**Hand-over after the visit to the hobby wholesaler**

Their customers run North American trains in HO (1:87.1) and want a gondola, the open freight car with low sides and a flat floor. It has to stand a close look beside dearer cars. They would take 20,000 a year in changing body colours; the underside stays the same.

It sells as a kit. The buyer has a small cross-head screwdriver and plastic cement, and wants to take trucks and couplers off again.

What they need:

- 52 ft 6 in inside length and 36 in wheels, both to scale. The load space stays empty, because buyers add their own loads. No more than 40 mm wide anywhere.
- 120 to 155 g empty, so that it stays on the rails in a long train.
- 16.5 mm two-rail track, which the car must not short. Wheels to the NMRA standard: back-to-back 14.37 to 14.60 mm, check gauge 15.14 to 15.37 mm, flanges at most 0.71 mm deep and 0.76 mm thick. Treads that gather dirt bring complaints.
- Curves down to 457 mm radius, coupled to a car of the same kind.
- Knuckle couplers centred 9.9 ± 0.4 mm above the rail. They should latch when one car is nudged against another standing free, and hold a 2 N pull. Many buyers fit their own couplers, whose eye takes a 3.2 mm post.
- It should roll by itself down a 2 % grade. Nobody wants oil on the track.

Factory cost should stay under €9 complete.

We have a toolroom, presses, automatic lathes, injection moulding, pad printing and an assembly bench. Outside we can get die casting, etching, wire forming, springs, plating, laser cutting, rubber parts, fasteners and cartons.

The designer's answer:

## What the track and the train ask

To scale, the inside length is 183.7 mm and the wheels are 10.5 mm in diameter. I put the truck centres 150 mm apart and the axles 20.4 mm apart in each truck.

- **Curve, trucks:** asin(75 / 457) = 9.4° of swing each way.
- **Curve, couplers:** with pivots 88 mm from the middle, the car's own angle is 11.0° and half the coupled link adds 1.6°, so 12.6° on a steady curve. Where a straight runs into the curve, the worst point has the second car at 14.0° to the straight and its pivot 1.7 mm outside the line. That adds asin(1.7 / 25.2) = 3.9°, so about 18° with the coupled heads in line.
- **Pull:** 2 N from knuckle to knuckle, through the car.
- **Weight:** at about 138 g, each of eight wheels carries 0.17 N. Without the wheelsets' own weight, each axle point carries 0.15 N.

## The choices that shape the car

| Question | Taken | Alternative | Why it loses |
|---|---|---|---|
| Ballast | Steel plates under the floor | Zinc casting in the same space | 73 g instead of 86 g, and a casting die to pay for |
| End and side details | Moulded with the body | Separate ladders and grab irons | 22 more pieces to make and cement, which adds cost |
| Axle bearing | Points in cones | Plain 1.5 mm journals | 0.25 × 0.75 / 5.25 = 3.6 % drag, over the 2 % grade |
| Wheels | Metal on insulating bushes | All-acetal wheels | Insulate by themselves, but gather dirt |
| Coupler mount | On the underframe | On the truck | A 2 N push would steer a truck carrying only 0.68 N |
| Knuckle return | Fine wire coil | Moulded acetal finger | Far too stiff, see below |

## Hiding 86 g under an open load space

Everything except the ballast comes to about 52 g. The load space must stay empty, so the weight goes between floor and track. Two plates of 112 × 26 × 1.9 mm weigh 43 g each. One 3.8 mm plate would double the blanking force, which is already about 170 kN (303 mm of cut edge × 1.9 mm × 300 MPa).

The plates lie in a well in the underframe, which ends short of the swinging wheels. The two inner body bosses stop 0.3 mm above their seats. Their screws therefore clamp the plates against ribs under the floor, and nothing rattles. The two outer bosses seat solidly.

The body changes colour and the underframe stays black, so they are separate mouldings joined by four screws. A 2.0 × 6 screw reaches 4.2 mm into the shorter bosses, about two diameters.

## Rolling dry without shorting the rails

A 55° axle point in a 60° pocket touches near its tip, at about 0.1 mm radius. Drag there is about 0.25 × 0.1 / 5.25 = 0.5 %, without oil.

The axle's shoulders stand 13.7 mm apart, and each bush has a 0.4 mm collar. Wheels pressed home are therefore 14.5 mm back to back, with no adjustment.

The truck is one acetal moulding. To let an axle in, each side frame springs 0.35 mm. Over the 8 mm from the bolster that is 1.5 × 2 × 0.35 / 8² = 1.6 % strain, about where polystyrene yields. Acetal takes it.

The truck turns on a 3.2 mm king pin. Its screw seats on the pin's end, so tightening it cannot clamp the truck. The 0.2 mm of vertical play across the 5.8 mm centre plate lets the truck rock about 2° over uneven track.

## A knuckle that opens before the car rolls away

A standing car starts to roll at about 0.014 N, an estimate of 1 % of its weight. An acetal finger 0.4 mm thick, 1 mm wide and 2.5 mm long would have a rate of 2.8 N/mm. A coil of 0.06 mm wire with 14 turns has 0.01 N/mm. It is compressed 0.4 mm when shut and about 1.4 mm when open, so it gives 0.004 to 0.014 N.

Sloping noses push the knuckles open. A ramp behind each lip draws them together under pull, and the pin stands 0.15 mm beyond the line of pull, so the pull shuts them.

The coupler swings on a 3.2 mm post, between two bronze fingers that centre it. The highest stress that I find from the pull in the plastic pieces is in the shank's eye: 0.318 × 2 N × 2.05 mm / 0.114 mm³ = 11 MPa, far below acetal's yield.

## Pieces and how they are made

At 20,000 cars there are 160,000 wheels and 80,000 axles, enough for moulds, dies and automatic lathes.

| Piece (per car) | Material | Process and what it asks |
|---|---|---|
| Body (1) | HIPS | Mould with four slides; details solid back to the wall |
| Underframe (1) | HIPS | Two-plate mould; bolsters cored from above |
| Brake wheel (1), coupler covers (2) | HIPS | Two-plate moulds; openings along the pull |
| Brake cylinder, air reservoir, control valve (1 each) | HIPS | Two-plate moulds parted through the barrels |
| Ballast plates (2) | Steel DC01 | Blanked, tumbled, zinc plated; round corners |
| Truck frames (2) | Acetal | Mould with slides; side frames free to spring off the pocket cores |
| Coupler shanks (2), knuckles (2) | Acetal | One slide for the shank's slot; none for the knuckle |
| Bushes (8) | Acetal | Two-plate mould; bead low enough to strip |
| Wheels (8) | Brass C360 | Turned, nickel plated; tread and bore in one chucking |
| Axles (4) | Brass C360 | Turned from 2 mm wire, knurled (not in the model yet), nickel plated |
| Centring springs (2) | Phosphor bronze | Progressive die |
| Knuckle springs (2) | Stainless steel 304 | Coiled, closed ends |

**Bought:** four flat head screws 2.0 × 6, two flat head 1.6 × 5, two ring head 1.6 × 4, and two stainless pins 0.8 × 3.5 for the knuckles.

## Order of assembly

Our bench presses the wheelsets and puts the couplers together, because a 0.06 mm spring is no job for a kit. The buyer then:

1. lays the plates under the body, adds the underframe and drives four screws;
2. cements in the brake gear;
3. fits centring springs, couplers and covers;
4. snaps the wheelsets into the trucks and screws the trucks on;
5. cements on the brake wheel.

## Against the brief

| Target | Verdict |
|---|---|
| 183.7 mm inside, 36 in wheels, empty load space | Met: 183.7 mm at the top edge; draft takes about 0.6 mm off at the floor |
| Width up to 40 mm | Met: 36.1 mm over the top chords |
| 120 to 155 g | Met: 138 g |
| Back-to-back, check gauge | Met at nominal: 14.50 and 15.24 mm. Estimated scatter of 0.10 mm reaches the upper limit of the first and the lower limit of the second, so wheelsets are gauged |
| Flange depth, thickness | Met: 0.65 mm deep, and turned to 0.73 mm thick. With 0.004 mm of nickel a side that is about 0.738 mm, with 0.02 mm left for scatter. A flange turned to 0.75 mm would be about 0.758 plated, and turning scatter would put some just over 0.76 |
| No short, clean treads | Insulation met by the bushes; dirt to be tested |
| 457 mm curve | Met on a steady curve: trucks swing 12.6°, couplers 15.3°. Open where a straight runs into it, which asks about 18° of the couplers: the box mouth must be widened, unless the play between coupled heads is worked out and makes up the difference. Not meant for tighter curves |
| Coupler height | Met at nominal sizes: 10.05 mm level, about 9.6 with the play taken up. That is only 0.1 above the lower limit, so the height is checked on the track |
| 2 N pull | Met in stress; staying coupled on the track to be tested |
| Latching to a standing car | To be tested |
| Buyers' own couplers | Post is 3.2 mm; each make to be tried |
| 2 % grade, dry | To be tested |
| Screwdriver and cement only | Met; trucks and couplers unscrew |
| Close look beside dearer cars | Not shown yet; first mouldings to be compared with such cars |
| €9 | Not costed; pieces, tools, bench time and carton must be priced before release. The one-piece body, sheet ballast and trucks without separate bearings serve it |

The weak spot is the knuckle spring. I keep it this light so that a free car couples, but dirt could then hold a knuckle open, and a very slow approach from one side may not latch. Both stay open: if coupling trials show either, the spring's wire or the slope of the noses must change.

design.py (build123d, millimetres) builds the pieces and their assembly, and ends with product, the parts list, where each made piece names the folder of its shop programs. Its other words: bodies: what moves as one, the first standing still; joins: how the copies of a body hold; joints: a tree, each at 0 in the pose drawn; stops: copies that meet at the end of a range; rolls: how it runs on the floor; springs: their two ends; order: each copy with the way it comes from, and how far; show: about six seconds of the product at work; along: threaded on before the wire is fixed; bends: pressed aside as the other moves; yearly: how many are made in a year; spec: the ratings, loads, sizes and flows of such a product. Part 1 of 2:

FILE: design.py
"""HO scale 52 ft 6 in gondola car. It stands on its flanges, with the handbrake end toward -y."""
from collections import namedtuple
from math import copysign, cos, radians, sin, tan

from build123d import *


DRAFT = 1
PLAY = 0.2  # moulded running fits
SIDES = (-1, 1)
UP = (Align.CENTER, Align.CENTER, Align.MIN)
DOWN = (Align.CENTER, Align.CENTER, Align.MAX)
Screw = namedtuple("Screw", "d length head pitch")

# Wheelset: NMRA S-4.2, code 110, 36 in wheels for 16.5 track
BACK_TO_BACK, WHEEL_W, TREAD_D, TREAD_TAPER = 14.5, 2.79, 10.5, 2  # back-to-back near the middle of the standard's 14.37 to 14.60, as collars and shoulders alone set it
FLANGE_H, FLANGE_T, ROOT_R = 0.65, 0.73, 0.25  # thickness as turned: nickel and scatter stay within the standard's 0.76
DISH_D, DISH_FLOOR_D, DISH_DEPTH = 9, 7.4, 0.8
AXLE_D, AXLE_L, SEAT_D, POINT_ANGLE, POINT_D = 2, 25.6, 1.5, 55, 0.2
BUSH_D, BUSH_L, COLLAR_D, COLLAR_T = 3.1, 3, 3.6, 0.4
BEAD_D, BEAD_Z, BORE_CHAMFER = 3.2, 2.1, 0.1  # the bead keeps the wheel on its bush
BUSH_PRESS, AXLE_PRESS = 0.02, 0.01
AXLE_Z = TREAD_D / 2 + FLANGE_H
SHOULDER_X = BACK_TO_BACK / 2 - COLLAR_T  # wheels pressed home are in gauge

# Body
INSIDE_L, WALL = 183.7, 1.2
END_Y, SIDE_X, CORNER_X, CORNER_L = INSIDE_L / 2 + WALL, 16.1, 16.5, 1.2
INSIDE_X = SIDE_X - WALL
TOP_Z, END_Z, SILL_Z, JOGGLE_Z, STIRRUP_Z = 32.3, 12.6, 10, 9.3, 6.6
FLOOR_Z, FLOOR_T, PLANK_PITCH, PLANKS = 15, 1.5, 2.5, 72  # the floor, from its underside
SPRUE_DIMPLE_D, SPRUE_DIMPLE = 2.5, 0.75  # where the sprue is drilled off under the floor
GATE_ROOM_X, GATE_ROOM_L = INSIDE_X + 0.3, 7  # inside both sills, for the stub of the underframe's gate
CHORD_X, CHORD_H, CHORD_L = 18.05, 1.6, 171
POSTS, POST_PITCH, POST_W, POST_H = 13, 12.5, 1.2, 0.9
STIRRUP_Y, STIRRUP_L, STIRRUP_BAR = 89.8, 4.8, 1
GRAB_X, GRAB_Y, GRAB_Z, GRAB_PITCH, GRAB_L, GRAB_DROP = 17.1, 88.4, 13, 5.6, 5.2, 1.1
RIB_Z, RIB_PITCH, RIBS, RIB_X, DART_X = 15.6, 3.3, 5, 15.4, 6.3
RIB_R, RIB_END_R, RIB_SUNK = 1.35, 0.8, 0.45
LADDER_X, LADDER_W, LADDER_TOP, STILE_W, STILE_H = 12.65, 5.4, 30.1, 0.7, 0.95
RUNG_Z, RUNG_PITCH, RUNGS, RUNG_D, STRAP_ZS = 13.3, 5.45, 4, 0.5, (15.2, 28.6)
RAIL_X, RAIL_H, RAIL_OUT, CAP_H = 11, 0.9, 1.3, 2
END_GRAB_X, END_GRAB_Z = 9.1, 30.65
RIVET_R, STRAP_RIVET_PITCH, FOOT_RIVET_PITCH, SILL_RIVET_Z, SILL_RIVET_PITCH, SILL_RIVETS = 0.16, 4, 0.6, 11.7, 2, 4
PLATFORM_W, PLATFORM_Z, PLATFORM_T, PLATFORM_OUT = 17.4, 15, 0.6, 2.2
BRACKETS, BRACKET_PITCH, BRACKET_W = 4, 4.35, 0.5
BRAKE_X, BRAKE_Z, HOUSING_W, HOUSING_Z, HOUSING_OUT, CASE_RIVETS = -5.3, 23.4, 3.8, 19.6, 2, 7
CHAIN_X, LINK_Z, LINK_PITCH, LINKS = -4.8, 16, 1.15, 4
HANDWHEEL_D, HANDWHEEL_T, HANDWHEEL_OUT, WINDOWS, STEM_D, STEM_L = 6.5, 1, 2.4, 8, 1, 1.5
CEMENT, STEM_PLAY = 0.15, 0.1  # play of the cemented pegs and of the brake wheel's stem

# Weights and screws
WEIGHT_L, WEIGHT_W, WEIGHT_T, WEIGHT_R, WEIGHT_PLAY = 112, 26, 1.9, 2, 0.3
NIP_H, NIP_PITCH, BOSS_GAP = 0.3, 8, 0.3  # the two inner screws clamp the weights against ribs under the floor
WEIGHT_Z = FLOOR_Z - NIP_H - 2 * WEIGHT_T
WEIGHT_PIN_Y, END_BOSS_Y, BOSS_D, BOSS_Z, CUP_W = 37.5, 61.5, 4.2, 10.3, 6.6
WEIGHT_HOLE = BOSS_D + 2 * WEIGHT_PLAY
BOSS_YS = (-END_BOSS_Y, -WEIGHT_PIN_Y, WEIGHT_PIN_Y, END_BOSS_Y)
FRAME_SCREW, COVER_SCREW, TRUCK_SCREW = Screw(2, 6, 3.8, 0.63), Screw(1.6, 5, 3, 0.5), Screw(1.6, 4, 4, 0.5)
HEAD_EDGE = 0.3  # flat heads to ISO 7046
PILOT, PILOT_L = 0.8, 5.1  # share of a screw's diameter, and depth

# Underframe
DECK_T, DECK_X, DECK_Y = 1, INSIDE_X - PLAY, INSIDE_L / 2 - 0.3
WELL_Z, WELL_Y = WEIGHT_Z - DECK_T, WEIGHT_L / 2 + WEIGHT_PLAY + DECK_T
STRINGER_XS, STRINGER_Z, WEB_T = (5.5, 11.6), 11.5, 0.8
CENTRE_SILL_X, CENTRE_SILL_Z, BEARERS = 2.5, 8.8, 9
TRUCK_Y, BOLSTER_W, BOLSTER_END_Z, PLATE_Z, PLATE_D = 75, 5, 10.6, 8.5, 5.8
SIDE_BEARING_X, SIDE_BEARING_Z = 6.8, 8.8
HOLLOWS = ((DECK_X - DECK_T, BOLSTER_END_Z + DECK_T), (4.8, PLATE_Z + 1.5))  # half width and floor
KING_D, KING_Z = 3.2, 5.4
BOX_W, MOUTH_W, BOX_TOP, BOX_ROOF, BOX_Z, COVER_T = 7.6, 6.4, 12.4, 11.55, 9.9, 1.5
COUPLER_Y, BOX_FRONT, BOX_BACK, BOX_POST_D = 88, 6.4, 2.7, 3.2  # 1/8 in post for standard HO couplers
TAB_L = 1  # of the cover
BOX_R = 0.25  # outer corners of box and cover
BOX_L = BOX_FRONT + BOX_BACK + WEB_T

# Brake gear under the floor
GEAR_Z, PEG_D, ROD_D, LEVER_Y, HANGER_X, HANGER_L = 7.9, 1, 1, 18.75, -5.5, 6
CYLINDER_AT, RESERVOIR_AT, VALVE_AT = (7, -POST_PITCH / 2), (9, POST_PITCH / 2), (-10, POST_PITCH / 2)
CYLINDER_D, CYLINDER_RIM_Y, RESERVOIR_D, RESERVOIR_L, VALVE_W = 3.4, -2.3, 3.2, 8, 2.8
CYLINDER_PEGS = [(HANGER_X, s * LEVER_Y + t * HANGER_L / 2) for s in SIDES for t in SIDES] + [(CYLINDER_AT[0], CYLINDER_AT[1] + s * 1.3) for s in SIDES]
RESERVOIR_PEGS = [(s * 2.2, 0) for s in SIDES]

# Truck, with heights from the axle
WHEELBASE, FRAME_X, FRAME_T, CAP_X = 20.4, 10.6, 2, 13.9
FRAME_TOP, FRAME_BOTTOM, FRAME_END, JOURNAL_D = 3.9, -3.6, 12.4, 3.4
BEAM_W, BEAM_TOP, BEAM_BOTTOM, HUB_BOTTOM = 4.4, 2.1, -1.3, -2
SPRING_Z, SPRING_PITCH, SPRINGS, TURN_PITCH, TURNS = -2.3, 1.8, 3, 0.6, 4
RECESS_ZS, JAW_Z, JAW_STEP = (-0.3, 2.3), 0.8, 0.25
GUIDE_Y, GUIDE_W, GUIDE_Z = 4.2, 0.8, -2.65  # brake beam guides, open below
POCKET_ANGLE, END_PLAY, BARB, LEAD_IN = 60, 0.1, 0.35, 20
TRUCK_SWING = 12.6

# Coupler: nose toward +y, knuckle toward +x, heights from the middle of the shank
SHANK_W, SHANK_T, EYE_D, NECK_W, NECK_Y = 2.4, 1.4, 4.8, 2.8, 6.6  # the neck stops on the box mouth
LEAD_W, LEAD_H = 0.5, 0.6  # bevels of the shank, which spread the centring fingers as it goes in
COUPLER_Z = BOX_Z + SHANK_T / 2
HEAD_X, HEAD_TOP, HEAD_BOTTOM, HEAD_BACK, HEAD_FACE = 2.4, 1.95, -1.75, 7.3, 10.6
KNUCKLE_TOP, KNUCKLE_BOTTOM = 1.85, -1.65
GUARD_BACK, GUARD_Y, GUARD_ROOT_X, GUARD_R = 8.8, 11.8, -1.4, 0.12  # the guard arm reaches round the other car's nose
NOSE_X, NOSE_Y, NOSE_R, FLANK_Y, FLANK_R = 0.8, 14, 0.7, 12.7, 2  # where the flanks of the nose would meet, and where they end
HOOK_X, HOOK_Y, LIP_T, LIP_R, RAMP_X, RAMP_H = -0.5, 12.3, 0.5, 1, 0.4, 0.3  # the ramp behind the lip draws two hooks together
PIVOT, PIN_D, PIN_L, PIN_HEAD_D, PIN_HEAD_H, PIN_PRESS = (-0.15, 9.5), 0.8, 3.5, 1.2, 0.3, 0.02
TAIL_R, TAIL_T, CHEEK_R, THROAT_R, HORN_Y = 1.1, 1.3, 1.35, 1.65, 11.6
SLOT_X, SLOT_Y, SLOT_H = -1.45, 8.1, TAIL_T + PLAY
HEEL_ANGLE, KNUCKLE_SWING, COUPLER_SWING = 30, 22, 15.3
COIL_X, COIL_D, COIL_WIRE, COIL_TURNS, COIL_L, COIL_FREE = 2.3, 1, 0.06, 14, 2.5, 2.9
PAD_D, PAD_L = 1.1, 0.5
LEAF_T, LEAF_R, LEAF_NOSE_W, LEAF_NOSE_Y, FINGER_ANGLE, FINGER_OFFSET = 0.05, 0.15, 2, 2.7, 17, 2.6
FINGER_BACK, FINGER_ROOT, FINGER_TIP, FINGER_DROP = -1.25, -0.45, 5, 1.4
FINGER_EDGE = [(FINGER_TIP, 1.1), (0.6, 0.85), (-0.2, 0.45), (FINGER_ROOT, LEAF_R)]  # along, and down to its top edge: wide at the root, which takes the most moment
FOOT_X, FOOT_W, FOOT_Y, FOOT_L, FOOT_ANGLE = 1.5, 0.9, -2.1, 1.4, 68


def mirrored(half):
    """A closed outline from its half at positive first coordinates."""
    return half + [(-u, v) for u, v in reversed(half) if u]


def round_pivot(radius, angle):
    return PIVOT[0] + radius * cos(radians(angle)), PIVOT[1] + radius * sin(radians(angle))


def rivet(height):
    """A round head that stands height above the wall."""
    with BuildPart() as head:
        Cylinder(RIVET_R, height, align=UP)
        fillet(head.edges().sort_by(Axis.Z)[-1], 0.12)
    return head.part


def ladder():
    """About its middle line, in the axes of the end wall. Rungs are solid back to the wall."""
    rungs = [RUNG_Z + i * RUNG_PITCH for i in range(RUNGS)]
    with BuildPart() as part:
        with Locations([(s * LADDER_W / 2, (LADDER_TOP + END_Z) / 2) for s in SIDES]):
            Box(STILE_W, LADDER_TOP - END_Z, STILE_H, align=UP)
        with Locations([(0, z) for z in STRAP_ZS]):
            Box(LADDER_W + 1, 0.6, STILE_H - 0.15, align=UP)
            with GridLocations(STRAP_RIVET_PITCH, 0, 2, 1):
                add(rivet(STILE_H))
        with BuildSketch(Plane.YZ):
            with Locations([(z, 0) for z in rungs]):
                RectangleRounded(RUNG_D, 2 * (STILE_H + 0.25), 0.18)
            split(bisect_by=Plane.XZ, keep=Keep.BOTTOM)
        extrude(amount=LADDER_W / 2, both=True)
        with Locations([(s * LADDER_W / 2, z) for s in SIDES for z in rungs]):
            Cylinder(0.3, STILE_H + 0.35, align=UP)
    return part.part


def platform():
    """The crossover platform on four riveted brackets, in the axes of the end wall."""
    under, brackets = PLATFORM_Z - PLATFORM_T, [(i - (BRACKETS - 1) / 2) * BRACKET_PITCH for i in range(BRACKETS)]
    with BuildPart() as part:
        with BuildSketch(Plane.YZ):  # thicker toward the wall
            Polygon((PLATFORM_Z, 0), (PLATFORM_Z, PLATFORM_OUT), (under, PLATFORM_OUT), (under - 0.3, 0), align=None)
        extrude(amount=PLATFORM_W / 2, both=True)
        for x in brackets:
            outward = copysign(1, x)
            with BuildSketch(Plane.YZ.offset(x)):
                Polygon((END_Z, 0), (under, 0), (under, PLATFORM_OUT - 0.2), (under - 0.4, PLATFORM_OUT - 0.2), (under - 0.9, 1), (END_Z, 0.6), align=None)
            extrude(amount=BRACKET_W / 2, both=True)
            with Locations((x + outward * 0.5, under)):
                Box(0.7, 0.7, PLATFORM_OUT - 0.3, align=UP)
            with Locations((x + outward * 0.95, END_Z + 0.45)):
                Box(1.5, 0.7, 0.25, align=UP)
                with GridLocations(FOOT_RIVET_PITCH, 0, 2, 1):
                    add(rivet(0.4))
    return part.part


def corrugation():
    """A rib that swells toward the middle of the end wall."""
    with BuildPart() as rib:
        for x, r in ((-RIB_X, RIB_END_R), (0, RIB_R), (RIB_X, RIB_END_R)):
            with BuildSketch(Plane((x, 0, -RIB_SUNK), x_dir=(0, 0, -1), z_dir=(1, 0, 0))):
                Circle(r)
        loft()
    return rib.part


def end_wall():
    """The relief of a car end, with y upward and z outward."""
    with BuildPart() as end:
        with BuildSketch(Plane.YZ):  # sloping cap under the top edge
            Polygon((TOP_Z - CAP_H, 0), (TOP_Z, 0), (TOP_Z, RAIL_OUT - 0.2), (TOP_Z - 0.15, RAIL_OUT - 0.2), align=None)
        extrude(amount=SIDE_X, both=True)
        with BuildSketch(Plane.XZ):  # its corners are round from above
            RectangleRounded(2 * SIDE_X, 2 * RAIL_OUT, RAIL_OUT - 0.1)
        extrude(amount=-TOP_Z, mode=Mode.INTERSECT)
        with Locations((0, (TOP_Z + END_Z) / 2)):
            Box(2 * SIDE_X, TOP_Z - END_Z, WALL / 2, align=DOWN)
        with BuildSketch():  # top rail
            Polygon(mirrored([(RAIL_X - RAIL_H, TOP_Z - RAIL_H), (RAIL_X, TOP_Z)]), align=None)
        extrude(amount=RAIL_OUT)
        with Locations((0, END_GRAB_Z)):  # grab iron
            Box(2 * END_GRAB_X, 0.4, 0.8, align=UP)
            with GridLocations(2 * END_GRAB_X, 0, 2, 1):
                Cylinder(0.38, 0.7, align=UP)
                add(rivet(0.95))
        with GridLocations(2 * LADDER_X, 0, 2, 1):
            add(ladder())
        add(platform())
        with Locations([(0, RIB_Z + i * RIB_PITCH) for i in range(RIBS)]):
            add(corrugation())
        with Locations([Location((s * DART_X, RIB_Z + (i + 0.5) * RIB_PITCH, -RIB_SUNK), (0, s * 90, 0)) for s in SIDES for i in range(RIBS - 1)]):
            Cone(RIB_SUNK + 0.03, RIB_END_R + 0.05, RIB_X - DART_X, align=UP)  # darts between them
        split(bisect_by=Plane.XY.offset(-WALL / 2))
    return end.part


def handbrake():
    """Gear housing and chain, in the axes of the end wall."""
    half = HOUSING_W / 2
    with BuildPart() as brake:
        with BuildSketch(Plane((BRAKE_X, HOUSING_Z, 0))):  # back plate with two splayed feet
            Polygon(mirrored([(half - 0.3, 0), (half, -0.9), (half + 0.5, -0.8), (half + 0.1, 0.4), (half, 3), (1, 5.5)]), align=None)
        extrude(amount=1.1)
        with BuildSketch(Plane((BRAKE_X, 0, 0))):  # gear case
            with Locations((0, HOUSING_Z + half + 0.1)):
                Circle(half - 0.15)
            with Locations((0, BRAKE_Z)):
                Circle(1.4)
        extrude(amount=HOUSING_OUT - 0.3)
        with Locations((BRAKE_X, HOUSING_Z + half + 0.1)):
            Cylinder(half - 0.6, HOUSING_OUT, align=UP)
            with PolarLocations(half - 0.38, CASE_RIVETS, 180, 180, endpoint=True):
                add(rivet(HOUSING_OUT - 0.15))
        with Locations((BRAKE_X + half, BRAKE_Z - 0.2)):  # release lever
            Box(0.5, 0.9, HOUSING_OUT - 0.4, align=UP)
        with Locations((BRAKE_X, BRAKE_Z)):
            Cylinder(1.2, HANDWHEEL_OUT, align=UP)
        with Locations((BRAKE_X, BRAKE_Z, HANDWHEEL_OUT)):
            Hole((STEM_D + STEM_PLAY) / 2, STEM_L + 0.1)
        with Locations([(BRAKE_X + s * (half + 0.15), HOUSING_Z - 0.55) for s in SIDES], (BRAKE_X, BRAKE_Z + 1.75)):
            add(rivet(1.25))
        links = [(CHAIN_X, LINK_Z + i * LINK_PITCH) for i in range(LINKS)]
        with BuildSketch():
            with Locations(links):
                SlotOverall(1, 0.85, rotation=90)
        extrude(amount=1.2)
        with Locations(Plane.XY.offset(1.2)), Locations(links):
            Cylinder(0.2, 0.25, align=DOWN, mode=Mode.SUBTRACT)
        with Locations([(x, z - LINK_PITCH / 2) for x, z in links]):  # links seen edge on
            Box(0.3, LINK_PITCH - 0.45, 1.35, align=UP)
    return brake.part


def side_wall():
    """The relief of the car side at +x: sill, posts, top chord, stirrups and grab irons."""
    with BuildPart() as side:
        with Locations((INSIDE_X, 0, SILL_Z)):
            Box(WALL, INSIDE_L + WALL, TOP_Z - SILL_Z, align=(Align.MIN, Align.CENTER, Align.MIN))
        with BuildSketch(Plane.XZ):  # top chord with its lip
            Polygon((SIDE_X, TOP_Z), (CHORD_X - 0.1, TOP_Z), (CHORD_X, TOP_Z - 0.1), (CHORD_X, TOP_Z - CHORD_H / 2), (CHORD_X - 0.1, TOP_Z - CHORD_H / 2 - 0.1),
                    (CHORD_X - 0.1, TOP_Z - CHORD_H), (SIDE_X, TOP_Z - CHORD_H), align=None)
        extrude(amount=CHORD_L / 2, both=True)
        with Locations(Plane.YZ.offset(SIDE_X)), Locations([(s * GRAB_Y, SILL_RIVET_Z) for s in SIDES]):  # riveted strips on the sill
            Box(SILL_RIVET_PITCH * SILL_RIVETS - 1, 0.7, 0.1, align=UP)
            with GridLocations(SILL_RIVET_PITCH, 0, SILL_RIVETS, 1):
                add(rivet(0.25))
        with BuildSketch(Plane((SIDE_X, 0, SILL_Z))):  # posts
            with GridLocations(0, POST_PITCH, 1, POSTS):
                Trapezoid(POST_W + 0.4, POST_H, 77, rotation=-90, align=(Align.CENTER, Align.MIN))
        extrude(amount=TOP_Z - CHORD_H - SILL_Z)
        with BuildSketch(Plane.XY.offset(END_Z)):
            with Locations([(CORNER_X - 0.5, s * (END_Y - CORNER_L / 2)) for s in SIDES]):
                RectangleRounded(1, CORNER_L, 0.3)
        extrude(amount=TOP_Z - END_Z)
        with BuildSketch(Plane.YZ.offset(INSIDE_X)):  # stirrups, joggled under the sill
            with Locations([(s * STIRRUP_Y, STIRRUP_Z) for s in SIDES]):
                RectangleRounded(STIRRUP_L, JOGGLE_Z - STIRRUP_Z, 0.25, align=(Align.CENTER, Align.MIN))
            with Locations([(s * STIRRUP_Y, SILL_Z) for s in SIDES]):
                Rectangle(STIRRUP_L - 0.3, STIRRUP_BAR, align=(Align.CENTER, Align.MAX))
                Rectangle(STIRRUP_L - 2 * STIRRUP_BAR - 0.2, SILL_Z - STIRRUP_Z - STIRRUP_BAR, align=(Align.CENTER, Align.MAX), mode=Mode.SUBTRACT)
        extrude(amount=WALL - 0.1)
        for i in range(RUNGS):  # drop grabs: the top one hangs the other way up
            z, way = GRAB_Z + i * GRAB_PITCH, 1 if i < RUNGS - 1 else -1
            with Locations([(SIDE_X, s * GRAB_Y, z) for s in SIDES]):
                Box(GRAB_X - SIDE_X, GRAB_L, RUNG_D, align=(Align.MIN, Align.CENTER, Align.CENTER))
            for y in [s * GRAB_Y + t * GRAB_L / 2 for s in SIDES for t in SIDES]:
                with BuildSketch(Plane.XZ.offset(-y)):
                    leg = [(SIDE_X, -0.25), (GRAB_X, -0.25), (GRAB_X, GRAB_DROP - 0.3), (GRAB_X - 0.3, GRAB_DROP), (GRAB_X - 0.4, GRAB_DROP + 0.4), (SIDE_X, GRAB_DROP + 0.5)]
                    Polygon([(x, z + way * h) for x, h in leg], align=None)
                extrude(amount=RUNG_D / 2, both=True)
            with Locations(Plane.YZ.offset(SIDE_X)), Locations([(s * GRAB_Y, z + way * (GRAB_DROP + 0.2)) for s in SIDES]), GridLocations(GRAB_L, 0, 2, 1):
                add(rivet(0.8))
    return side.part


def frame_room():
    """The room under the floor for the underframe and the stub of its gate, either way round."""
    with BuildPart() as room:
        for half, length in ((INSIDE_X, INSIDE_L), (GATE_ROOM_X, GATE_ROOM_L)):
            with BuildSketch(Plane.XY.offset(FLOOR_Z)):
                Rectangle(2 * half, length)
            extrude(amount=-2 * FLOOR_Z, taper=-DRAFT)
    return room.part

def make_body():
    end, side, brake = end_wall(), side_wall(), handbrake()
    brake_end = Plane.XZ.offset(END_Y)
    with BuildPart() as body:
        with Locations((0, 0, END_Z)):
            Box(2 * INSIDE_X, INSIDE_L + WALL, TOP_Z - END_Z, align=UP)
        with PolarLocations(0, 2):
            add(side)
        with BuildSketch(Plane.XY.offset(TOP_Z)):  # load space
            RectangleRounded(2 * INSIDE_X, INSIDE_L, 0.6)
        extrude(amount=FLOOR_Z + FLOOR_T - TOP_Z, taper=DRAFT, mode=Mode.SUBTRACT)
        add(frame_room(), mode=Mode.SUBTRACT)
        with Locations((0, 0, FLOOR_Z + FLOOR_T)), GridLocations(0, PLANK_PITCH, 1, PLANKS):  # plank seams
            Box(2 * INSIDE_X - 1, 0.3, 0.15, align=DOWN, mode=Mode.SUBTRACT)
        with Locations((0, 0, FLOOR_Z)):
            Cone(SPRUE_DIMPLE_D / 2, 0, SPRUE_DIMPLE, align=UP, mode=Mode.SUBTRACT)
        with BuildSketch(Plane.XY.offset(FLOOR_Z)):  # screw bosses
            with Locations([(0, y) for y in BOSS_YS]):
                Circle(BOSS_D / 2)
        extrude(amount=BOSS_Z - FLOOR_Z, taper=DRAFT)
        with Locations([(0, y, BOSS_Z) for y in BOSS_YS]):
            add(pilot_hole(FRAME_SCREW), mode=Mode.SUBTRACT)
        with GridLocations(0, 2 * WEIGHT_PIN_Y, 1, 2):  # the inner bosses stop short, so that the weights take the screws' force
            with Locations((0, 0, BOSS_Z)):
                Cylinder(BOSS_D / 2, BOSS_GAP, align=UP, mode=Mode.SUBTRACT)
            with Locations((0, 0, FLOOR_Z)), GridLocations(0, NIP_PITCH, 1, 2):
                Box(WEIGHT_W - 2, WEB_T, NIP_H, align=DOWN)
        with PolarLocations(0, 2):
            add(brake_end * end)
        add(brake_end * brake)
    return body.part


def make_brake_wheel():
    r, dish, crest = HANDWHEEL_D / 2, HANDWHEEL_T - 0.15, HANDWHEEL_T + 0.2
    with BuildPart() as wheel:
        with BuildSketch(Plane.XZ):  # rim, dished centre, nut and stem
            with BuildLine():
                Polyline((0.3, dish), (0.25, crest), (0, crest), (0, -STEM_L), (STEM_D / 2, -STEM_L), (STEM_D / 2, 0), (r, 0), (r, HANDWHEEL_T - 0.1), (r - 0.1, HANDWHEEL_T),
                         (1.6, HANDWHEEL_T), (1.3, crest))
                TangentArc((0.3, dish), (1.3, crest), tangent=(1, 0))
            make_face()
        revolve(axis=Axis.Z)
        with BuildSketch() as windows:
            with PolarLocations(0, WINDOWS):
                Polygon((1.8, -0.5), (2.65, -0.8), (2.8, 0), (2.65, 0.8), (1.8, 0.5), align=None)
            fillet(windows.vertices(), 0.35)
        extrude(amount=HANDWHEEL_T, mode=Mode.SUBTRACT)
    return wheel.part


def make_weight():
    with BuildPart() as weight:
        with BuildSketch():
            RectangleRounded(WEIGHT_W, WEIGHT_L, WEIGHT_R)
            with GridLocations(0, 2 * WEIGHT_PIN_Y, 1, 2):
                Circle(WEIGHT_HOLE / 2, mode=Mode.SUBTRACT)
        extrude(amount=WEIGHT_T)
    return weight.part


def countersink(screw):
    """The room for a flat head screw whose head is flush with z = 0."""
    head, bore = screw.head / 2, (screw.d + PLAY) / 2
    with BuildPart() as room:
        with BuildSketch(Plane.XZ):
            Polygon((0, 0), (head, 0), (head, HEAD_EDGE), (bore, head - bore + HEAD_EDGE), (bore, screw.length), (0, screw.length), align=None)
        revolve(axis=Axis.Z)
    return room.part


def pilot_hole(screw):
    """A cored hole with draft, upward from z = 0."""
    r = PILOT * screw.d / 2
    with BuildPart() as hole:
        Cone(r + 0.03, r - 0.03, PILOT_L, align=UP)
    return hole.part


def coupler_box():
    """About its post, with the mouth toward +y."""
    back, inside = BOX_FRONT - BOX_L, BOX_W / 2 - WEB_T
    with BuildPart() as box:
        with BuildSketch(Plane.YZ):
            Polygon((back, BOX_Z), (BOX_FRONT, BOX_Z), (BOX_FRONT, BOX_TOP), (DECK_Y - COUPLER_Y, BOX_TOP), (DECK_Y - COUPLER_Y, END_Z), (back, END_Z), align=None)
        extrude(amount=BOX_W / 2, both=True)
        fillet(box.edges().filter_by(Axis.Y).group_by(Axis.Z)[1], BOX_R)
        with BuildSketch(Plane.XY.offset(BOX_Z)):
            Polygon(mirrored([(inside, -BOX_BACK), (inside, BOX_FRONT - 1.5), (MOUTH_W / 2, BOX_FRONT)]), align=None)
            Circle(BOX_POST_D / 2, mode=Mode.SUBTRACT)
        extrude(amount=BOX_ROOF - BOX_Z, mode=Mode.SUBTRACT)
    return box.part


def make_underframe():
    deck_top = END_Z + DECK_T
    with BuildPart() as frame:
        with Locations((0, 0, END_Z)):
            Box(2 * DECK_X, 2 * DECK_Y, DECK_T, align=UP)
        with Locations([(s * x, 0, STRINGER_Z) for s in SIDES for x in STRINGER_XS]):
            Box(WEB_T, 2 * DECK_Y, END_Z - STRINGER_Z, align=UP)
        with Locations([(0, s * TRUCK_Y + t * WHEELBASE / 2, STRINGER_Z) for s in SIDES for t in SIDES]):  # flange room
            Box(2 * DECK_X, 8.4, 0.7, align=UP, mode=Mode.SUBTRACT)
        with Locations([(s * STRINGER_XS[0], 0, deck_top) for s in SIDES]):  # ribs under the floor
            Box(WEB_T, 2 * DECK_Y, FLOOR_Z - deck_top, align=UP)
        with BuildSketch(Plane.XY.offset(END_Z)):  # weight well
            Rectangle(2 * DECK_X, 2 * WELL_Y)
        extrude(amount=WELL_Z - END_Z, taper=DRAFT)
        with BuildSketch(Plane.XY.offset(END_Z)):  # screw cups
            with Locations([(0, y) for y in BOSS_YS]):
                Rectangle(CUP_W, CUP_W)
        extrude(amount=CENTRE_SILL_Z - END_Z, taper=DRAFT)
        with BuildSketch(Plane.XZ):  # centre sill
            with Locations([(s * CENTRE_SILL_X, END_Z) for s in SIDES]):
                Trapezoid(WEB_T + 0.15, END_Z - CENTRE_SILL_Z, 90 - DRAFT, rotation=180, align=(Align.CENTER, Align.MIN))
        extrude(amount=COUPLER_Y - BOX_BACK - WEB_T, both=True)
        for i in range(BEARERS):  # cross bearers
            with BuildSketch(Plane.XZ.offset((i - BEARERS // 2) * POST_PITCH)):
                Polygon((CENTRE_SILL_X, CENTRE_SILL_Z), (DECK_X - 0.2, CENTRE_SILL_Z + 0.6), (DECK_X - 0.2, WELL_Z), (CENTRE_SILL_X, WELL_Z), align=None)
                mirror(about=Plane.YZ)
            extrude(amount=WEB_T / 2, both=True)
        for s in SIDES:  # body bolsters, hollow from above
            with BuildSketch(Plane.XY.offset(END_Z)):
                with Locations((0, s * TRUCK_Y)):
                    Rectangle(2 * DECK_X, BOLSTER_W)
            extrude(amount=BOLSTER_END_Z - END_Z, taper=DRAFT)
            with BuildSketch(Plane.XZ.offset(-s * TRUCK_Y)):
                Polygon(mirrored([(PLATE_D / 2 + 0.5, PLATE_Z), (SIDE_BEARING_X + 2, BOLSTER_END_Z)]), align=None)
                with Locations([(t * SIDE_BEARING_X, SIDE_BEARING_Z) for t in SIDES]):
                    Rectangle(1, 1.2, align=(Align.CENTER, Align.MIN))
            extrude(amount=BOLSTER_W / 2 - 0.2, both=True)
            for half, floor in HOLLOWS:
                with BuildSketch(Plane((0, s * TRUCK_Y, FLOOR_Z))):
                    Rectangle(2 * half, BOLSTER_W - 2 * DECK_T)
                extrude(amount=floor - FLOOR_Z, taper=DRAFT, mode=Mode.SUBTRACT)
        with GridLocations(0, 2 * TRUCK_Y, 1, 2), Locations((0, 0, KING_Z)):  # king pins
            Cone(KING_D / 2 - 0.05, KING_D / 2, PLATE_Z - KING_Z, align=UP)
            add(pilot_hole(TRUCK_SCREW), mode=Mode.SUBTRACT)
        with PolarLocations(0, 2), Locations((0, COUPLER_Y)):
            add(coupler_box())
            with Locations((0, 0, BOX_Z)):
                add(pilot_hole(COVER_SCREW), mode=Mode.SUBTRACT)
        with BuildSketch(Plane.XY.offset(WEIGHT_Z)):
            Rectangle(WEIGHT_W + 2 * WEIGHT_PLAY, WEIGHT_L + 2 * WEIGHT_PLAY)
        extrude(amount=FLOOR_Z - WEIGHT_Z, taper=-DRAFT, mode=Mode.SUBTRACT)
        with Locations([(0, y, BOSS_Z) for y in BOSS_YS]):  # the body's end bosses seat on the floors of their cups
            Cone(BOSS_D / 2 + PLAY, BOSS_D / 2 + PLAY + 0.1, FLOOR_Z - BOSS_Z, align=UP, mode=Mode.SUBTRACT)
        with Locations([(0, y, CENTRE_SILL_Z) for y in BOSS_YS]):
            add(countersink(FRAME_SCREW), mode=Mode.SUBTRACT)
        pegs = [*CYLINDER_PEGS, *[(RESERVOIR_AT[0] + x, RESERVOIR_AT[1] + y) for x, y in RESERVOIR_PEGS], VALVE_AT]
        with Locations([(x, y, WELL_Z) for x, y in pegs]):
            Cylinder((PEG_D + CEMENT) / 2, DECK_T, align=UP, mode=Mode.SUBTRACT)
    return frame.part


def make_cover():
    with BuildPart() as cover:
        with BuildSketch():
            with Locations((0, BOX_FRONT)):
                Rectangle(BOX_W, BOX_L, align=(Align.CENTER, Align.MAX))
                Rectangle(2 * CENTRE_SILL_X - WEB_T - 2 * PLAY, BOX_L + TAB_L, align=(Align.CENTER, Align.MAX))  # tab in the centre sill
        extrude(amount=COVER_T)
        fillet(cover.edges().filter_by(Axis.Y).group_by(Axis.Z)[0].group_by(SortBy.LENGTH)[-1], BOX_R)
        add(countersink(COVER_SCREW), mode=Mode.SUBTRACT)
    return cover.part


def peg():
    """A post from the level of the brake gear up to the underframe, with the pin that is cemented there."""
    with BuildPart() as post:
        Cylinder(0.8, WELL_Z - GEAR_Z, align=UP)
        Cylinder(PEG_D / 2, WELL_Z - GEAR_Z + DECK_T - 0.1, align=UP)
    return post.part


def make_brake_cylinder():
    post, (x, y) = peg(), CYLINDER_AT
    with BuildPart() as gear:
        with BuildSketch(Plane((x, y, 0))):
            r, a, b = CYLINDER_D / 2, CYLINDER_RIM_Y - 0.3, CYLINDER_RIM_Y + 0.3
            Polygon((0, a - 2), (0.6, a - 2), (r - 0.3, a), (r, a), (r, b), (r - 0.2, b), (r - 0.2, 2.4), (1, 2.8), (0, 2.8), align=None)
        revolve(axis=Axis((x, y, 0), (0, 1, 0)))
        with BuildSketch():  # levers and their hangers
            with Locations([(0.3, s * LEVER_Y) for s in SIDES]):
                SlotOverall(15, 1.4)
            with Locations([(HANGER_X, s * LEVER_Y) for s in SIDES]):
                SlotCenterToCenter(HANGER_L, 1.6, rotation=90)
        extrude(amount=0.6, both=True)
        with Locations(Plane.XZ):  # centre rod, slack adjuster and push rod
            Cylinder(ROD_D / 2, 2 * LEVER_Y)
            with Locations((0, 0, LEVER_Y / 2)):
                Cylinder(0.65, 10)
            with Locations((x, 0, -y)):
                Cylinder(ROD_D / 2, LEVER_Y + y, align=UP)
        with Locations(CYLINDER_PEGS):
            add(post)
    return gear.part


def make_reservoir():
    post = peg()
    with BuildPart() as tank:
        Cylinder(RESERVOIR_D / 2, RESERVOIR_L, rotation=(0, 90, 0))
        fillet(tank.edges().filter_by(GeomType.CIRCLE), 0.7)
        Cylinder(RESERVOIR_D / 2 + 0.2, 0.8, rotation=(0, 90, 0))
        with Locations(RESERVOIR_PEGS):
            add(post)
    return tank.part


def make_valve():
    post = peg()
    with BuildPart() as valve:
        Box(VALVE_W, 2, 2.6)
        Cylinder(1.1, 4.4, rotation=(90, 0, 0))
        Cylinder(0.7, 5.4, rotation=(90, 0, 0))
        add(post)
    return valve.part


def axle_pocket():
    """The pocket at +x with its way in from below; the point snaps over the step between the two."""
    floor, slope = AXLE_L / 2 + END_PLAY, tan(radians(POCKET_ANGLE / 2))
    depth = floor - FRAME_X + 0.2
    half = [(floor - depth, POINT_D / 2 + depth * slope), (floor, POINT_D / 2)]
    way_in = [(floor - depth, half[0][1] - (END_PLAY + BARB) * slope), (floor - END_PLAY - BARB, POINT_D / 2)]
    with BuildPart() as pocket:
        with BuildSketch():
            Polygon(*half, (floor, 0), (floor - depth, 0), align=None)
        revolve(axis=Axis.X)
        for z, way in ((0, (0, 0, -1)), (-0.5, (tan(radians(LEAD_IN)), 0, -1))):  # straight, then flared
            with BuildSketch(Plane.XY.offset(z)):
                Polygon(*way_in, *[(x, -y) for x, y in reversed(way_in)], align=None)
            extrude(amount=JOURNAL_D / 2, dir=way)
    return pocket.part


def between_frames(reach=20):
    """The room between the side frames, drafted both ways from the axles."""
    with BuildPart() as room:
        with BuildSketch(Plane.XZ):
            wide = FRAME_X + reach * tan(radians(DRAFT))
            Polygon(mirrored([(wide, -reach), (FRAME_X, 0), (wide, reach)]), align=None)
        extrude(amount=2 * reach, both=True)
    return room.part


def side_frame():
    """The side frame at +x."""
    outer, pocket, room = FRAME_X + FRAME_T, axle_pocket(), between_frames()
    axles = [(s * WHEELBASE / 2, 0) for s in SIDES]
    with BuildPart() as frame:
        with BuildSketch(Plane.YZ.offset(outer)) as outline:  # outline and windows
            Polygon(mirrored([(3.8, FRAME_BOTTOM), (7.6, -0.9), (8, -JOURNAL_D / 2), (FRAME_END, -JOURNAL_D / 2), (FRAME_END, JAW_Z),
                              (FRAME_END - JAW_STEP, JAW_Z + 0.4), (FRAME_END - JAW_STEP, FRAME_TOP - 0.4), (4, FRAME_TOP)]), align=None)
            for s in SIDES:
                Polygon((s * 3.9, -2.1), (s * 7.8, 0.9), (s * 7.8, 2.3), (s * 3.9, 2.6), align=None, mode=Mode.SUBTRACT)
            fillet(outline.vertices(), 0.35)
        extrude(amount=-FRAME_T)
        with BuildSketch(Plane.YZ.offset(outer)):  # spring window
            Rectangle(5.6, 5.2)
        extrude(amount=-0.4, mode=Mode.SUBTRACT)
        with BuildSketch(Plane.YZ.offset(outer - 0.4)):  # bolster end
            with Locations((0, 1.3)):
                Rectangle(BEAM_W, 1.8)
        extrude(amount=0.7)
        with BuildSketch(Plane.XZ):  # spring seat
            Polygon((outer - 0.4, FRAME_BOTTOM + 0.2), (outer, FRAME_BOTTOM + 0.2), (outer + 0.8, SPRING_Z - 0.6), (outer + 0.8, SPRING_Z), (outer - 0.4, SPRING_Z), align=None)
        extrude(amount=2.8, both=True)
        with Locations((outer - 0.35, 0, SPRING_Z)), GridLocations(0, SPRING_PITCH, 1, SPRINGS):  # moulded springs and their coils
            Cylinder(0.6, 2.7, align=UP)
            with Locations([(0, 0, (i + 0.5) * TURN_PITCH) for i in range(TURNS)]):
                Cylinder(0.8, 0.35)
        with Locations(Plane.YZ.offset(outer)), Locations(axles):  # roller bearings
            Cylinder(JOURNAL_D / 2 - 0.05, 0.6, align=UP)
            Cylinder(1.4, 1, align=UP)
            Cylinder(1.1, CAP_X - outer, align=UP)
        for s in SIDES:  # recesses in the pedestal ends
            with BuildSketch(Plane.XZ.offset(s * FRAME_END)):
                with Locations([(FRAME_X + FRAME_T / 2, z) for z in RECESS_ZS]):
                    RectangleRounded(0.9, 1.4, 0.35)
            extrude(amount=0.5, both=True, mode=Mode.SUBTRACT)
        with Locations([(FRAME_X, s * (GUIDE_Y + 1), GUIDE_Z) for s in SIDES]):
            Box(2 * GUIDE_W, 2, 2, align=DOWN, mode=Mode.SUBTRACT)
        add(room, mode=Mode.SUBTRACT)
        with Locations([(0, y) for y, z in axles]):
            add(pocket, mode=Mode.SUBTRACT)
    return frame.part


def make_truck_frame():
    side = side_frame()
    with BuildPart() as truck:
        with Locations((0, 0, BEAM_BOTTOM)):  # bolster
            Box(2 * FRAME_X + 1, BEAM_W, BEAM_TOP - BEAM_BOTTOM, align=UP)
        with BuildSketch(Plane.XY.offset(BEAM_BOTTOM)):  # hollow from below
            Rectangle(2 * FRAME_X - 1, BEAM_W - 2)
        extrude(amount=BEAM_TOP - BEAM_BOTTOM - 1, taper=DRAFT, mode=Mode.SUBTRACT)
        with BuildSketch(Plane.XZ):  # centre hub
            r, top = PLATE_D / 2, PLATE_Z - AXLE_Z
            Polygon((0, HUB_BOTTOM), (r - 0.25, HUB_BOTTOM), (r, HUB_BOTTOM + 0.25), (r + 0.03, 0), (r - 0.02, top), (0, top), align=None)
        revolve(axis=Axis.Z)
        with Locations((0, 0, KING_Z - AXLE_Z + PLAY)):
            Cylinder((KING_D + PLAY) / 2, PLATE_Z - KING_Z, align=UP, mode=Mode.SUBTRACT)
            Cylinder(TRUCK_SCREW.head / 2 + 0.12, PLATE_Z - KING_Z, align=DOWN, mode=Mode.SUBTRACT)
        with PolarLocations(0, 2):
            add(side)
    return truck.part


def make_wheel():
    """Along z from its back."""
    r, tip = TREAD_D / 2, FLANGE_T / 2
    front = r - (WHEEL_W - FLANGE_T) * tan(radians(TREAD_TAPER))
    with BuildPart() as wheel:
        with BuildSketch(Plane.XZ) as section:
            with BuildLine():
                Polyline((AXLE_Z - tip, FLANGE_T), (r, FLANGE_T), (front, WHEEL_W), (DISH_D / 2, WHEEL_W), (DISH_FLOOR_D / 2, WHEEL_W - DISH_DEPTH),
                         (BUSH_D / 2, WHEEL_W - DISH_DEPTH), (BUSH_D / 2, BORE_CHAMFER), (BUSH_D / 2 + BORE_CHAMFER, 0), (AXLE_Z - tip, 0))
                ThreePointArc((AXLE_Z - tip, 0), (AXLE_Z, tip), (AXLE_Z - tip, FLANGE_T))
            make_face()
            fillet(section.vertices().sort_by_distance((r, FLANGE_T))[0], ROOT_R)
        revolve(axis=Axis.Z)
    return wheel.part


def make_bush():
    """Along z from the face that the wheel seats on."""
    r = (BUSH_D + BUSH_PRESS) / 2
    with BuildPart() as bush:
        with BuildSketch(Plane.XZ):  # sleeve, bead and lead-in
            Polygon((0, 0), (r, 0), (r, WHEEL_W - DISH_DEPTH), (BEAD_D / 2, BEAD_Z), (r - 0.2, BUSH_L), (0, BUSH_L), align=None)
        revolve(axis=Axis.Z)
        Cylinder(COLLAR_D / 2, COLLAR_T, align=DOWN)
        Hole((SEAT_D - AXLE_PRESS) / 2)
        chamfer(bush.edges().group_by(Axis.Z)[0].sort_by(SortBy.RADIUS)[0], BORE_CHAMFER)  # clears the root of the axle's shoulder
    return bush.part


def make_axle():
    point = (SEAT_D - POINT_D) / 2 / tan(radians(POINT_ANGLE / 2))
    half = [(0, AXLE_L / 2), (POINT_D / 2, AXLE_L / 2), (SEAT_D / 2, AXLE_L / 2 - point), (SEAT_D / 2, SHOULDER_X), (AXLE_D / 2, SHOULDER_X)]
    with BuildPart() as axle:
        with BuildSketch(Plane.XZ):
            Polygon(*half, *[(r, -z) for r, z in reversed(half)], align=None)
        revolve(axis=Axis.Z)
    return axle.part


def spring_seat():
    """A pad with the peg that enters the knuckle spring, pointing to +y."""
    with BuildPart() as seat:
        with Locations(Plane.XZ):
            Cylinder(PAD_D / 2, PAD_L, align=UP)
            Cylinder(COIL_D / 2 - 0.15, 0.45, align=DOWN)
    return seat.part

def make_coupler_shank():
    seat, shoulder, horn = spring_seat(), HEEL_ANGLE - KNUCKLE_SWING, round_pivot(THROAT_R, HEEL_ANGLE)[0]
    with BuildPart() as shank:
        with BuildSketch(Plane.XY.offset(HEAD_BOTTOM)):  # head and guard arm; the knuckle stops on the horn when shut, on the shoulder when open
            with BuildLine():
                Polyline(round_pivot(CHEEK_R, shoulder), round_pivot(HEAD_X - PIVOT[0], shoulder), (HEAD_X, SLOT_Y - 0.3), (NECK_W / 2, HEAD_BACK), (-NECK_W / 2, HEAD_BACK), (-HEAD_X, GUARD_BACK))
                FilletPolyline((-HEAD_X, GUARD_BACK), (-HEAD_X, GUARD_Y), (GUARD_ROOT_X, HEAD_FACE), (0.3, HEAD_FACE), radius=(GUARD_R, 0.8))
                Polyline((0.3, HEAD_FACE), (0.8, HORN_Y), (horn, HORN_Y), (horn, HORN_Y - 0.4), round_pivot(CHEEK_R, HEEL_ANGLE))
                RadiusArc(round_pivot(CHEEK_R, HEEL_ANGLE), round_pivot(CHEEK_R, shoulder), CHEEK_R)
            make_face()
        extrude(amount=HEAD_TOP - HEAD_BOTTOM)
        with BuildSketch(Plane.XZ):  # the guard arm narrows toward its edge
            Polygon((HEAD_X, HEAD_BOTTOM), (HEAD_X, HEAD_TOP), (-1.1, HEAD_TOP), (-HEAD_X, HEAD_TOP - 0.8), (-HEAD_X, HEAD_BOTTOM + 0.55), (-1.1, HEAD_BOTTOM), align=None)
        extrude(amount=NOSE_Y, both=True, mode=Mode.INTERSECT)
        with Locations((PIVOT[0], SLOT_Y, HEAD_TOP)):  # lock cover behind the pin
            Box(1.8, 1.2, PIN_HEAD_H, align=UP)
        with Locations((HEAD_X - 0.3, PIVOT[1] - 0.3, HEAD_TOP)):  # lugs on the knuckle's side
            Cylinder(0.25, 0.2, align=UP)
        with Locations((HEAD_X - 0.2, PIVOT[1] - 0.3)):
            Cylinder(0.4, SLOT_H + 1.4)
        with Locations((SLOT_X, SLOT_Y)):
            Box(2 * HEAD_X, HEAD_FACE, SLOT_H, align=(Align.MIN, Align.MIN, Align.CENTER), mode=Mode.SUBTRACT)
        with BuildSketch():  # eye and neck
            Circle(EYE_D / 2)
            Polygon(mirrored([(SHANK_W / 2, NECK_Y - 0.2), (NECK_W / 2, NECK_Y), (NECK_W / 2, HEAD_BACK)]), align=None)
        extrude(amount=SHANK_T / 2, both=True)
        with BuildSketch(Plane.XZ):  # bevelled shank
            Polygon(mirrored([(SHANK_W / 2, -SHANK_T / 2), (SHANK_W / 2, SHANK_T / 2 - LEAD_H), (SHANK_W / 2 - LEAD_W, SHANK_T / 2)]), align=None)
        extrude(amount=0.2 - NECK_Y)
        Hole((BOX_POST_D + PLAY) / 2)
        with Locations((COIL_X, SLOT_Y)):
            add(seat)
        with Locations((*PIVOT, HEAD_TOP)):
            CounterSinkHole((PIN_D - PIN_PRESS) / 2, PIN_D / 2 + 0.08, counter_sink_angle=60)
    return shank.part


def make_knuckle():
    seat, (x, y) = spring_seat(), PIVOT
    heel, throat = round_pivot(2.9, HEEL_ANGLE), round_pivot(THROAT_R, HEEL_ANGLE)
    with BuildPart() as knuckle:
        with BuildSketch(Plane.XY.offset(KNUCKLE_BOTTOM)):  # hook: the inner flank opens the other knuckle, the outer one slides on its guard arm
            with BuildLine():
                Line(throat, heel)
                FilletPolyline(heel, (heel[0], FLANK_Y), (NOSE_X, NOSE_Y), (HOOK_X, HOOK_Y + LIP_T), (HOOK_X, HOOK_Y), radius=(FLANK_R, NOSE_R, LIP_R))
                FilletPolyline((HOOK_X, HOOK_Y), (RAMP_X, HOOK_Y + RAMP_H), (throat[0], HOOK_Y + RAMP_H), throat, radius=0.55)
            make_face()
        extrude(amount=KNUCKLE_TOP - KNUCKLE_BOTTOM)
        fillet(knuckle.edges().filter_by(GeomType.CIRCLE).filter_by(lambda edge: edge.radius > 1.5), 0.15)
        with Locations((heel[0] - 0.4, FLANK_Y + 0.3)):  # groove in the nose
            Box(0.12, 0.4, -KNUCKLE_BOTTOM, align=DOWN, mode=Mode.SUBTRACT)
        with BuildSketch():  # tail
            with Locations(PIVOT):
                Circle(TAIL_R)
            Polygon((x + 0.9, y - 0.5), round_pivot(2, HEEL_ANGLE), (1.6, HORN_Y - 0.1), (x - TAIL_R, y + 0.8), (x - TAIL_R, y), align=None)
            with Locations(PIVOT):
                Circle((PIN_D + PLAY) / 2, mode=Mode.SUBTRACT)
        extrude(amount=TAIL_T / 2, both=True)
        with Locations(Location((COIL_X, SLOT_Y + COIL_L), 180)):
            add(seat)
        with Locations(Location((COIL_X, SLOT_Y + COIL_L + PAD_L, 0), (-90, 0, 0))):
            Cone(PAD_D / 2, 0.2, 0.5, align=UP)
    return knuckle.part


def make_knuckle_spring():
    with BuildPart() as coil:
        Cylinder(COIL_D / 2, COIL_L, align=UP)
        Hole(COIL_D / 2 - COIL_WIRE)
    return coil.part


def along_finger(across, along):
    c, s = cos(radians(FINGER_ANGLE)), sin(radians(FINGER_ANGLE))
    return across * c - along * s, across * s + along * c


def leaf_plate():
    """Half the outline of the centring spring between its bends, from back to front."""
    bend = FINGER_OFFSET - LEAF_R
    side = [(bend - 0.1, FINGER_BACK), (bend, FINGER_BACK), (bend, FINGER_ROOT), (bend - 0.1, FINGER_ROOT), (bend - 0.1, 1.6)]
    return [(FOOT_X + FOOT_W, FOOT_Y), *[along_finger(*p) for p in side], (LEAF_NOSE_W / 2, LEAF_NOSE_Y)]


def make_centring_spring():
    with BuildPart() as finger:
        with BuildSketch(Plane.XZ.offset(-FINGER_BACK)):  # the bend
            with Locations((FINGER_OFFSET - LEAF_R, -LEAF_R)):
                Circle(LEAF_R + LEAF_T)
                Circle(LEAF_R, mode=Mode.SUBTRACT)
                Rectangle(1, 1, align=Align.MIN, mode=Mode.INTERSECT)
        extrude(amount=FINGER_BACK - FINGER_ROOT)
        with BuildSketch(Plane.YZ.offset(FINGER_OFFSET)):  # drawn free: its tip presses 0.2 on the shank
            Polygon((FINGER_BACK, -FINGER_DROP), (FINGER_TIP, -FINGER_DROP), *[(along, -drop) for along, drop in FINGER_EDGE], (FINGER_BACK, -LEAF_R), align=None)
        extrude(amount=LEAF_T)
    with BuildPart() as leaf:
        add(finger.part, rotation=(0, 0, FINGER_ANGLE))
        with BuildSketch(Plane.YZ.offset(FOOT_X)):  # drawn free: the feet press 0.1 on the back of the box and keep the spring square
            with BuildLine():
                bend = JernArc((FOOT_Y, LEAF_T / 2), (-1, 0), LEAF_R + LEAF_T / 2, FOOT_ANGLE)
                PolarLine(bend @ 1, FOOT_L, 180 + FOOT_ANGLE)
            trace(line_width=LEAF_T)
        extrude(amount=FOOT_W)
        mirror(about=Plane.YZ)
        with BuildSketch():
            Polygon(mirrored(leaf_plate()), align=None)
            with Locations((0, PLAY / 2)):  # its back edge bears on the post
                Circle((BOX_POST_D + PLAY) / 2, mode=Mode.SUBTRACT)
        extrude(amount=LEAF_T)
    return leaf.part


def make_pin():
    """Pointing to -z. A short knurl under the head bites in the upper cheek, and the knuckle turns on the smooth shank; drawn plain"""
    with BuildPart() as pin:
        with BuildSketch(Plane.XZ):
            with BuildLine():
                Polyline((0, PIN_HEAD_H), (0, -PIN_L), (PIN_D / 2 - 0.15, -PIN_L), (PIN_D / 2, 0.2 - PIN_L), (PIN_D / 2, 0), (PIN_HEAD_D / 2, 0))
                TangentArc((0, PIN_HEAD_H), (PIN_HEAD_D / 2, 0), tangent=(1, 0))
            make_face()
        revolve(axis=Axis.Z)
    return pin.part


def headed(screw, head):
    """A screw that points to +z, from the outline of its head."""
    with BuildPart() as part:
        with BuildSketch(Plane.XZ):
            Polygon(*head, (screw.d / 2, screw.length - 0.3), (screw.d / 2 - 0.3, screw.length), (0, screw.length), align=None)
        revolve(axis=Axis.Z)
        with Locations((0, 0, head[0][1])), PolarLocations(0, 2, angular_range=180):  # cross recess
            Box(screw.d, 0.4, 0.6, align=UP, mode=Mode.SUBTRACT)
    return part.part


def make_flat_screw(screw):
    r = screw.head / 2
    return headed(screw, [(0, 0), (r, 0), (r, HEAD_EDGE), (screw.d / 2, r - screw.d / 2 + HEAD_EDGE)])


def make_ring_screw(screw):
    r = screw.head / 2
    return headed(screw, [(0, -1.2), (1.1, -1.2), (1.5, -0.4), (r, -0.4), (r, 0), (screw.d / 2, 0)])


# Copy 1 is at the handbrake end
ENDS = [Rot(0, 0, 180), Rot(0, 0, 0)]
COUPLERS = [end * Pos(0, COUPLER_Y, COUPLER_Z) for end in ENDS]
AXLE_YS = [s * TRUCK_Y + t * WHEELBASE / 2 for s in SIDES for t in SIDES]
WHEELS = [Location((s * BACK_TO_BACK / 2, y, AXLE_Z), (0, s * 90, 0)) for y in AXLE_YS for s in SIDES]

if __name__ == "__main__":
    weight, cover, truck, axle, bush, wheel = make_weight(), make_cover(), make_truck_frame(), make_axle(), make_bush(), make_wheel()
    shank, knuckle, pin, coil, leaf = make_coupler_shank(), make_knuckle(), make_pin(), make_knuckle_spring(), make_centring_spring()
    frame_screw, cover_screw, truck_screw = make_flat_screw(FRAME_SCREW), make_flat_screw(COVER_SCREW), make_ring_screw(TRUCK_SCREW)
    assembly = Compound(children=[
        Location() * make_body(),  # Body-1
        Location((BRAKE_X, -END_Y - HANDWHEEL_OUT, BRAKE_Z), (90, 0, 0)) * make_brake_wheel(),  # Brake wheel-1
        *[Pos(0, 0, WEIGHT_Z + i * WEIGHT_T) * weight for i in (1, 0)],  # Weight
        Location() * make_underframe(),  # Underframe-1
        *[Pos(0, y, CENTRE_SILL_Z) * frame_screw for y in BOSS_YS],  # Frame screw
        Pos(0, 0, GEAR_Z) * make_brake_cylinder(),  # Brake cylinder-1
        Pos(*RESERVOIR_AT, GEAR_Z) * make_reservoir(),  # Air reservoir-1
        Pos(*VALVE_AT, GEAR_Z) * make_valve(),  # Control valve-1
        *[end * Pos(0, COUPLER_Y, BOX_ROOF - LEAF_T) * leaf for end in ENDS],  # Centring spring
        *[at * shank for at in COUPLERS],  # Coupler shank
        *[at * knuckle for at in COUPLERS],  # Knuckle
        *[at * Pos(*PIVOT, HEAD_TOP) * pin for at in COUPLERS],  # Knuckle pin
        *[at * Location((COIL_X, SLOT_Y, 0), (-90, 0, 0)) * coil for at in COUPLERS],  # Knuckle spring
        *[end * Pos(0, COUPLER_Y, BOX_Z - COVER_T) * cover for end in ENDS],  # Coupler cover
        *[end * Pos(0, COUPLER_Y, BOX_Z - COVER_T) * cover_screw for end in ENDS],  # Cover screw
        *[end * Pos(0, TRUCK_Y, AXLE_Z) * truck for end in ENDS],  # Truck frame
        *[end * Pos(0, TRUCK_Y, KING_Z) * truck_screw for end in ENDS],  # Truck screw
        *[Location((0, y, AXLE_Z), (0, 90, 0)) * axle for y in AXLE_YS],  # Axle
        *[at * bush for at in WHEELS],  # Bush
        *[at * wheel for at in WHEELS],  # Wheel
    ])


def on_coupler(n, x, y):
    return list((COUPLERS[n - 1] * Pos(x, y)).position)


def made(folder, material, finish, **more):
    return {"folder": folder, "material": material, "finish": finish, **more}


def tapping(head, screw, start):
    thread = {"male": True, "d": screw.d, "pitch": -screw.pitch, "from": [0, 0, start], "to": [0, 0, screw.length]}
    return {"bought": f"{head} self-tapping screw for plastics {screw.d} x {screw.length}", "material": "steel", "finish": "blackened steel", "threads": [thread]}


def wheelset_steps(n):
    """Each bush goes into its wheel while its bore is empty and its bead can give."""
    ends = list(zip((2 * n - 1, 2 * n), SIDES))
    wheels = [{"group": f"wheel {k}", "steps": [{"put": [f"Wheel-{k}"]}, {"put": [f"Bush-{k}"], "from": [-s, 0, 0], "travel": 6}]} for k, s in ends]
    return [*wheels, {"group": f"wheelset {n}", "steps": [{"put": [f"Axle-{n}"]}, *[{"put": [f"@wheel {k}"], "from": [s, 0, 0], "travel": 10} for k, s in ends]]}]


def coupler_steps(n):
    front = [0, SIDES[n - 1], 0]
    return {"group": f"coupler {n}", "steps": [{"put": [f"Coupler shank-{n}"]}, {"put": [f"Knuckle spring-{n}"], "from": front, "travel": 6},
                                               {"put": [f"Knuckle-{n}"], "from": front, "travel": 6}, {"put": [f"Knuckle pin-{n}"], "from": [0, 0, 1], "travel": 6}]}


def from_below(*copies):
    return {"put": list(copies), "from": [0, 0, -1], "travel": 15}


BLUE, BLACK, RUST = "#3c7df0 plastic", "#1e1f1e plastic", "#cf6e42 plastic"
BOTH, AXLES = (1, 2), (1, 2, 3, 4)
product = {
    "name": "HO scale gondola car",
    "yearly": 20000,
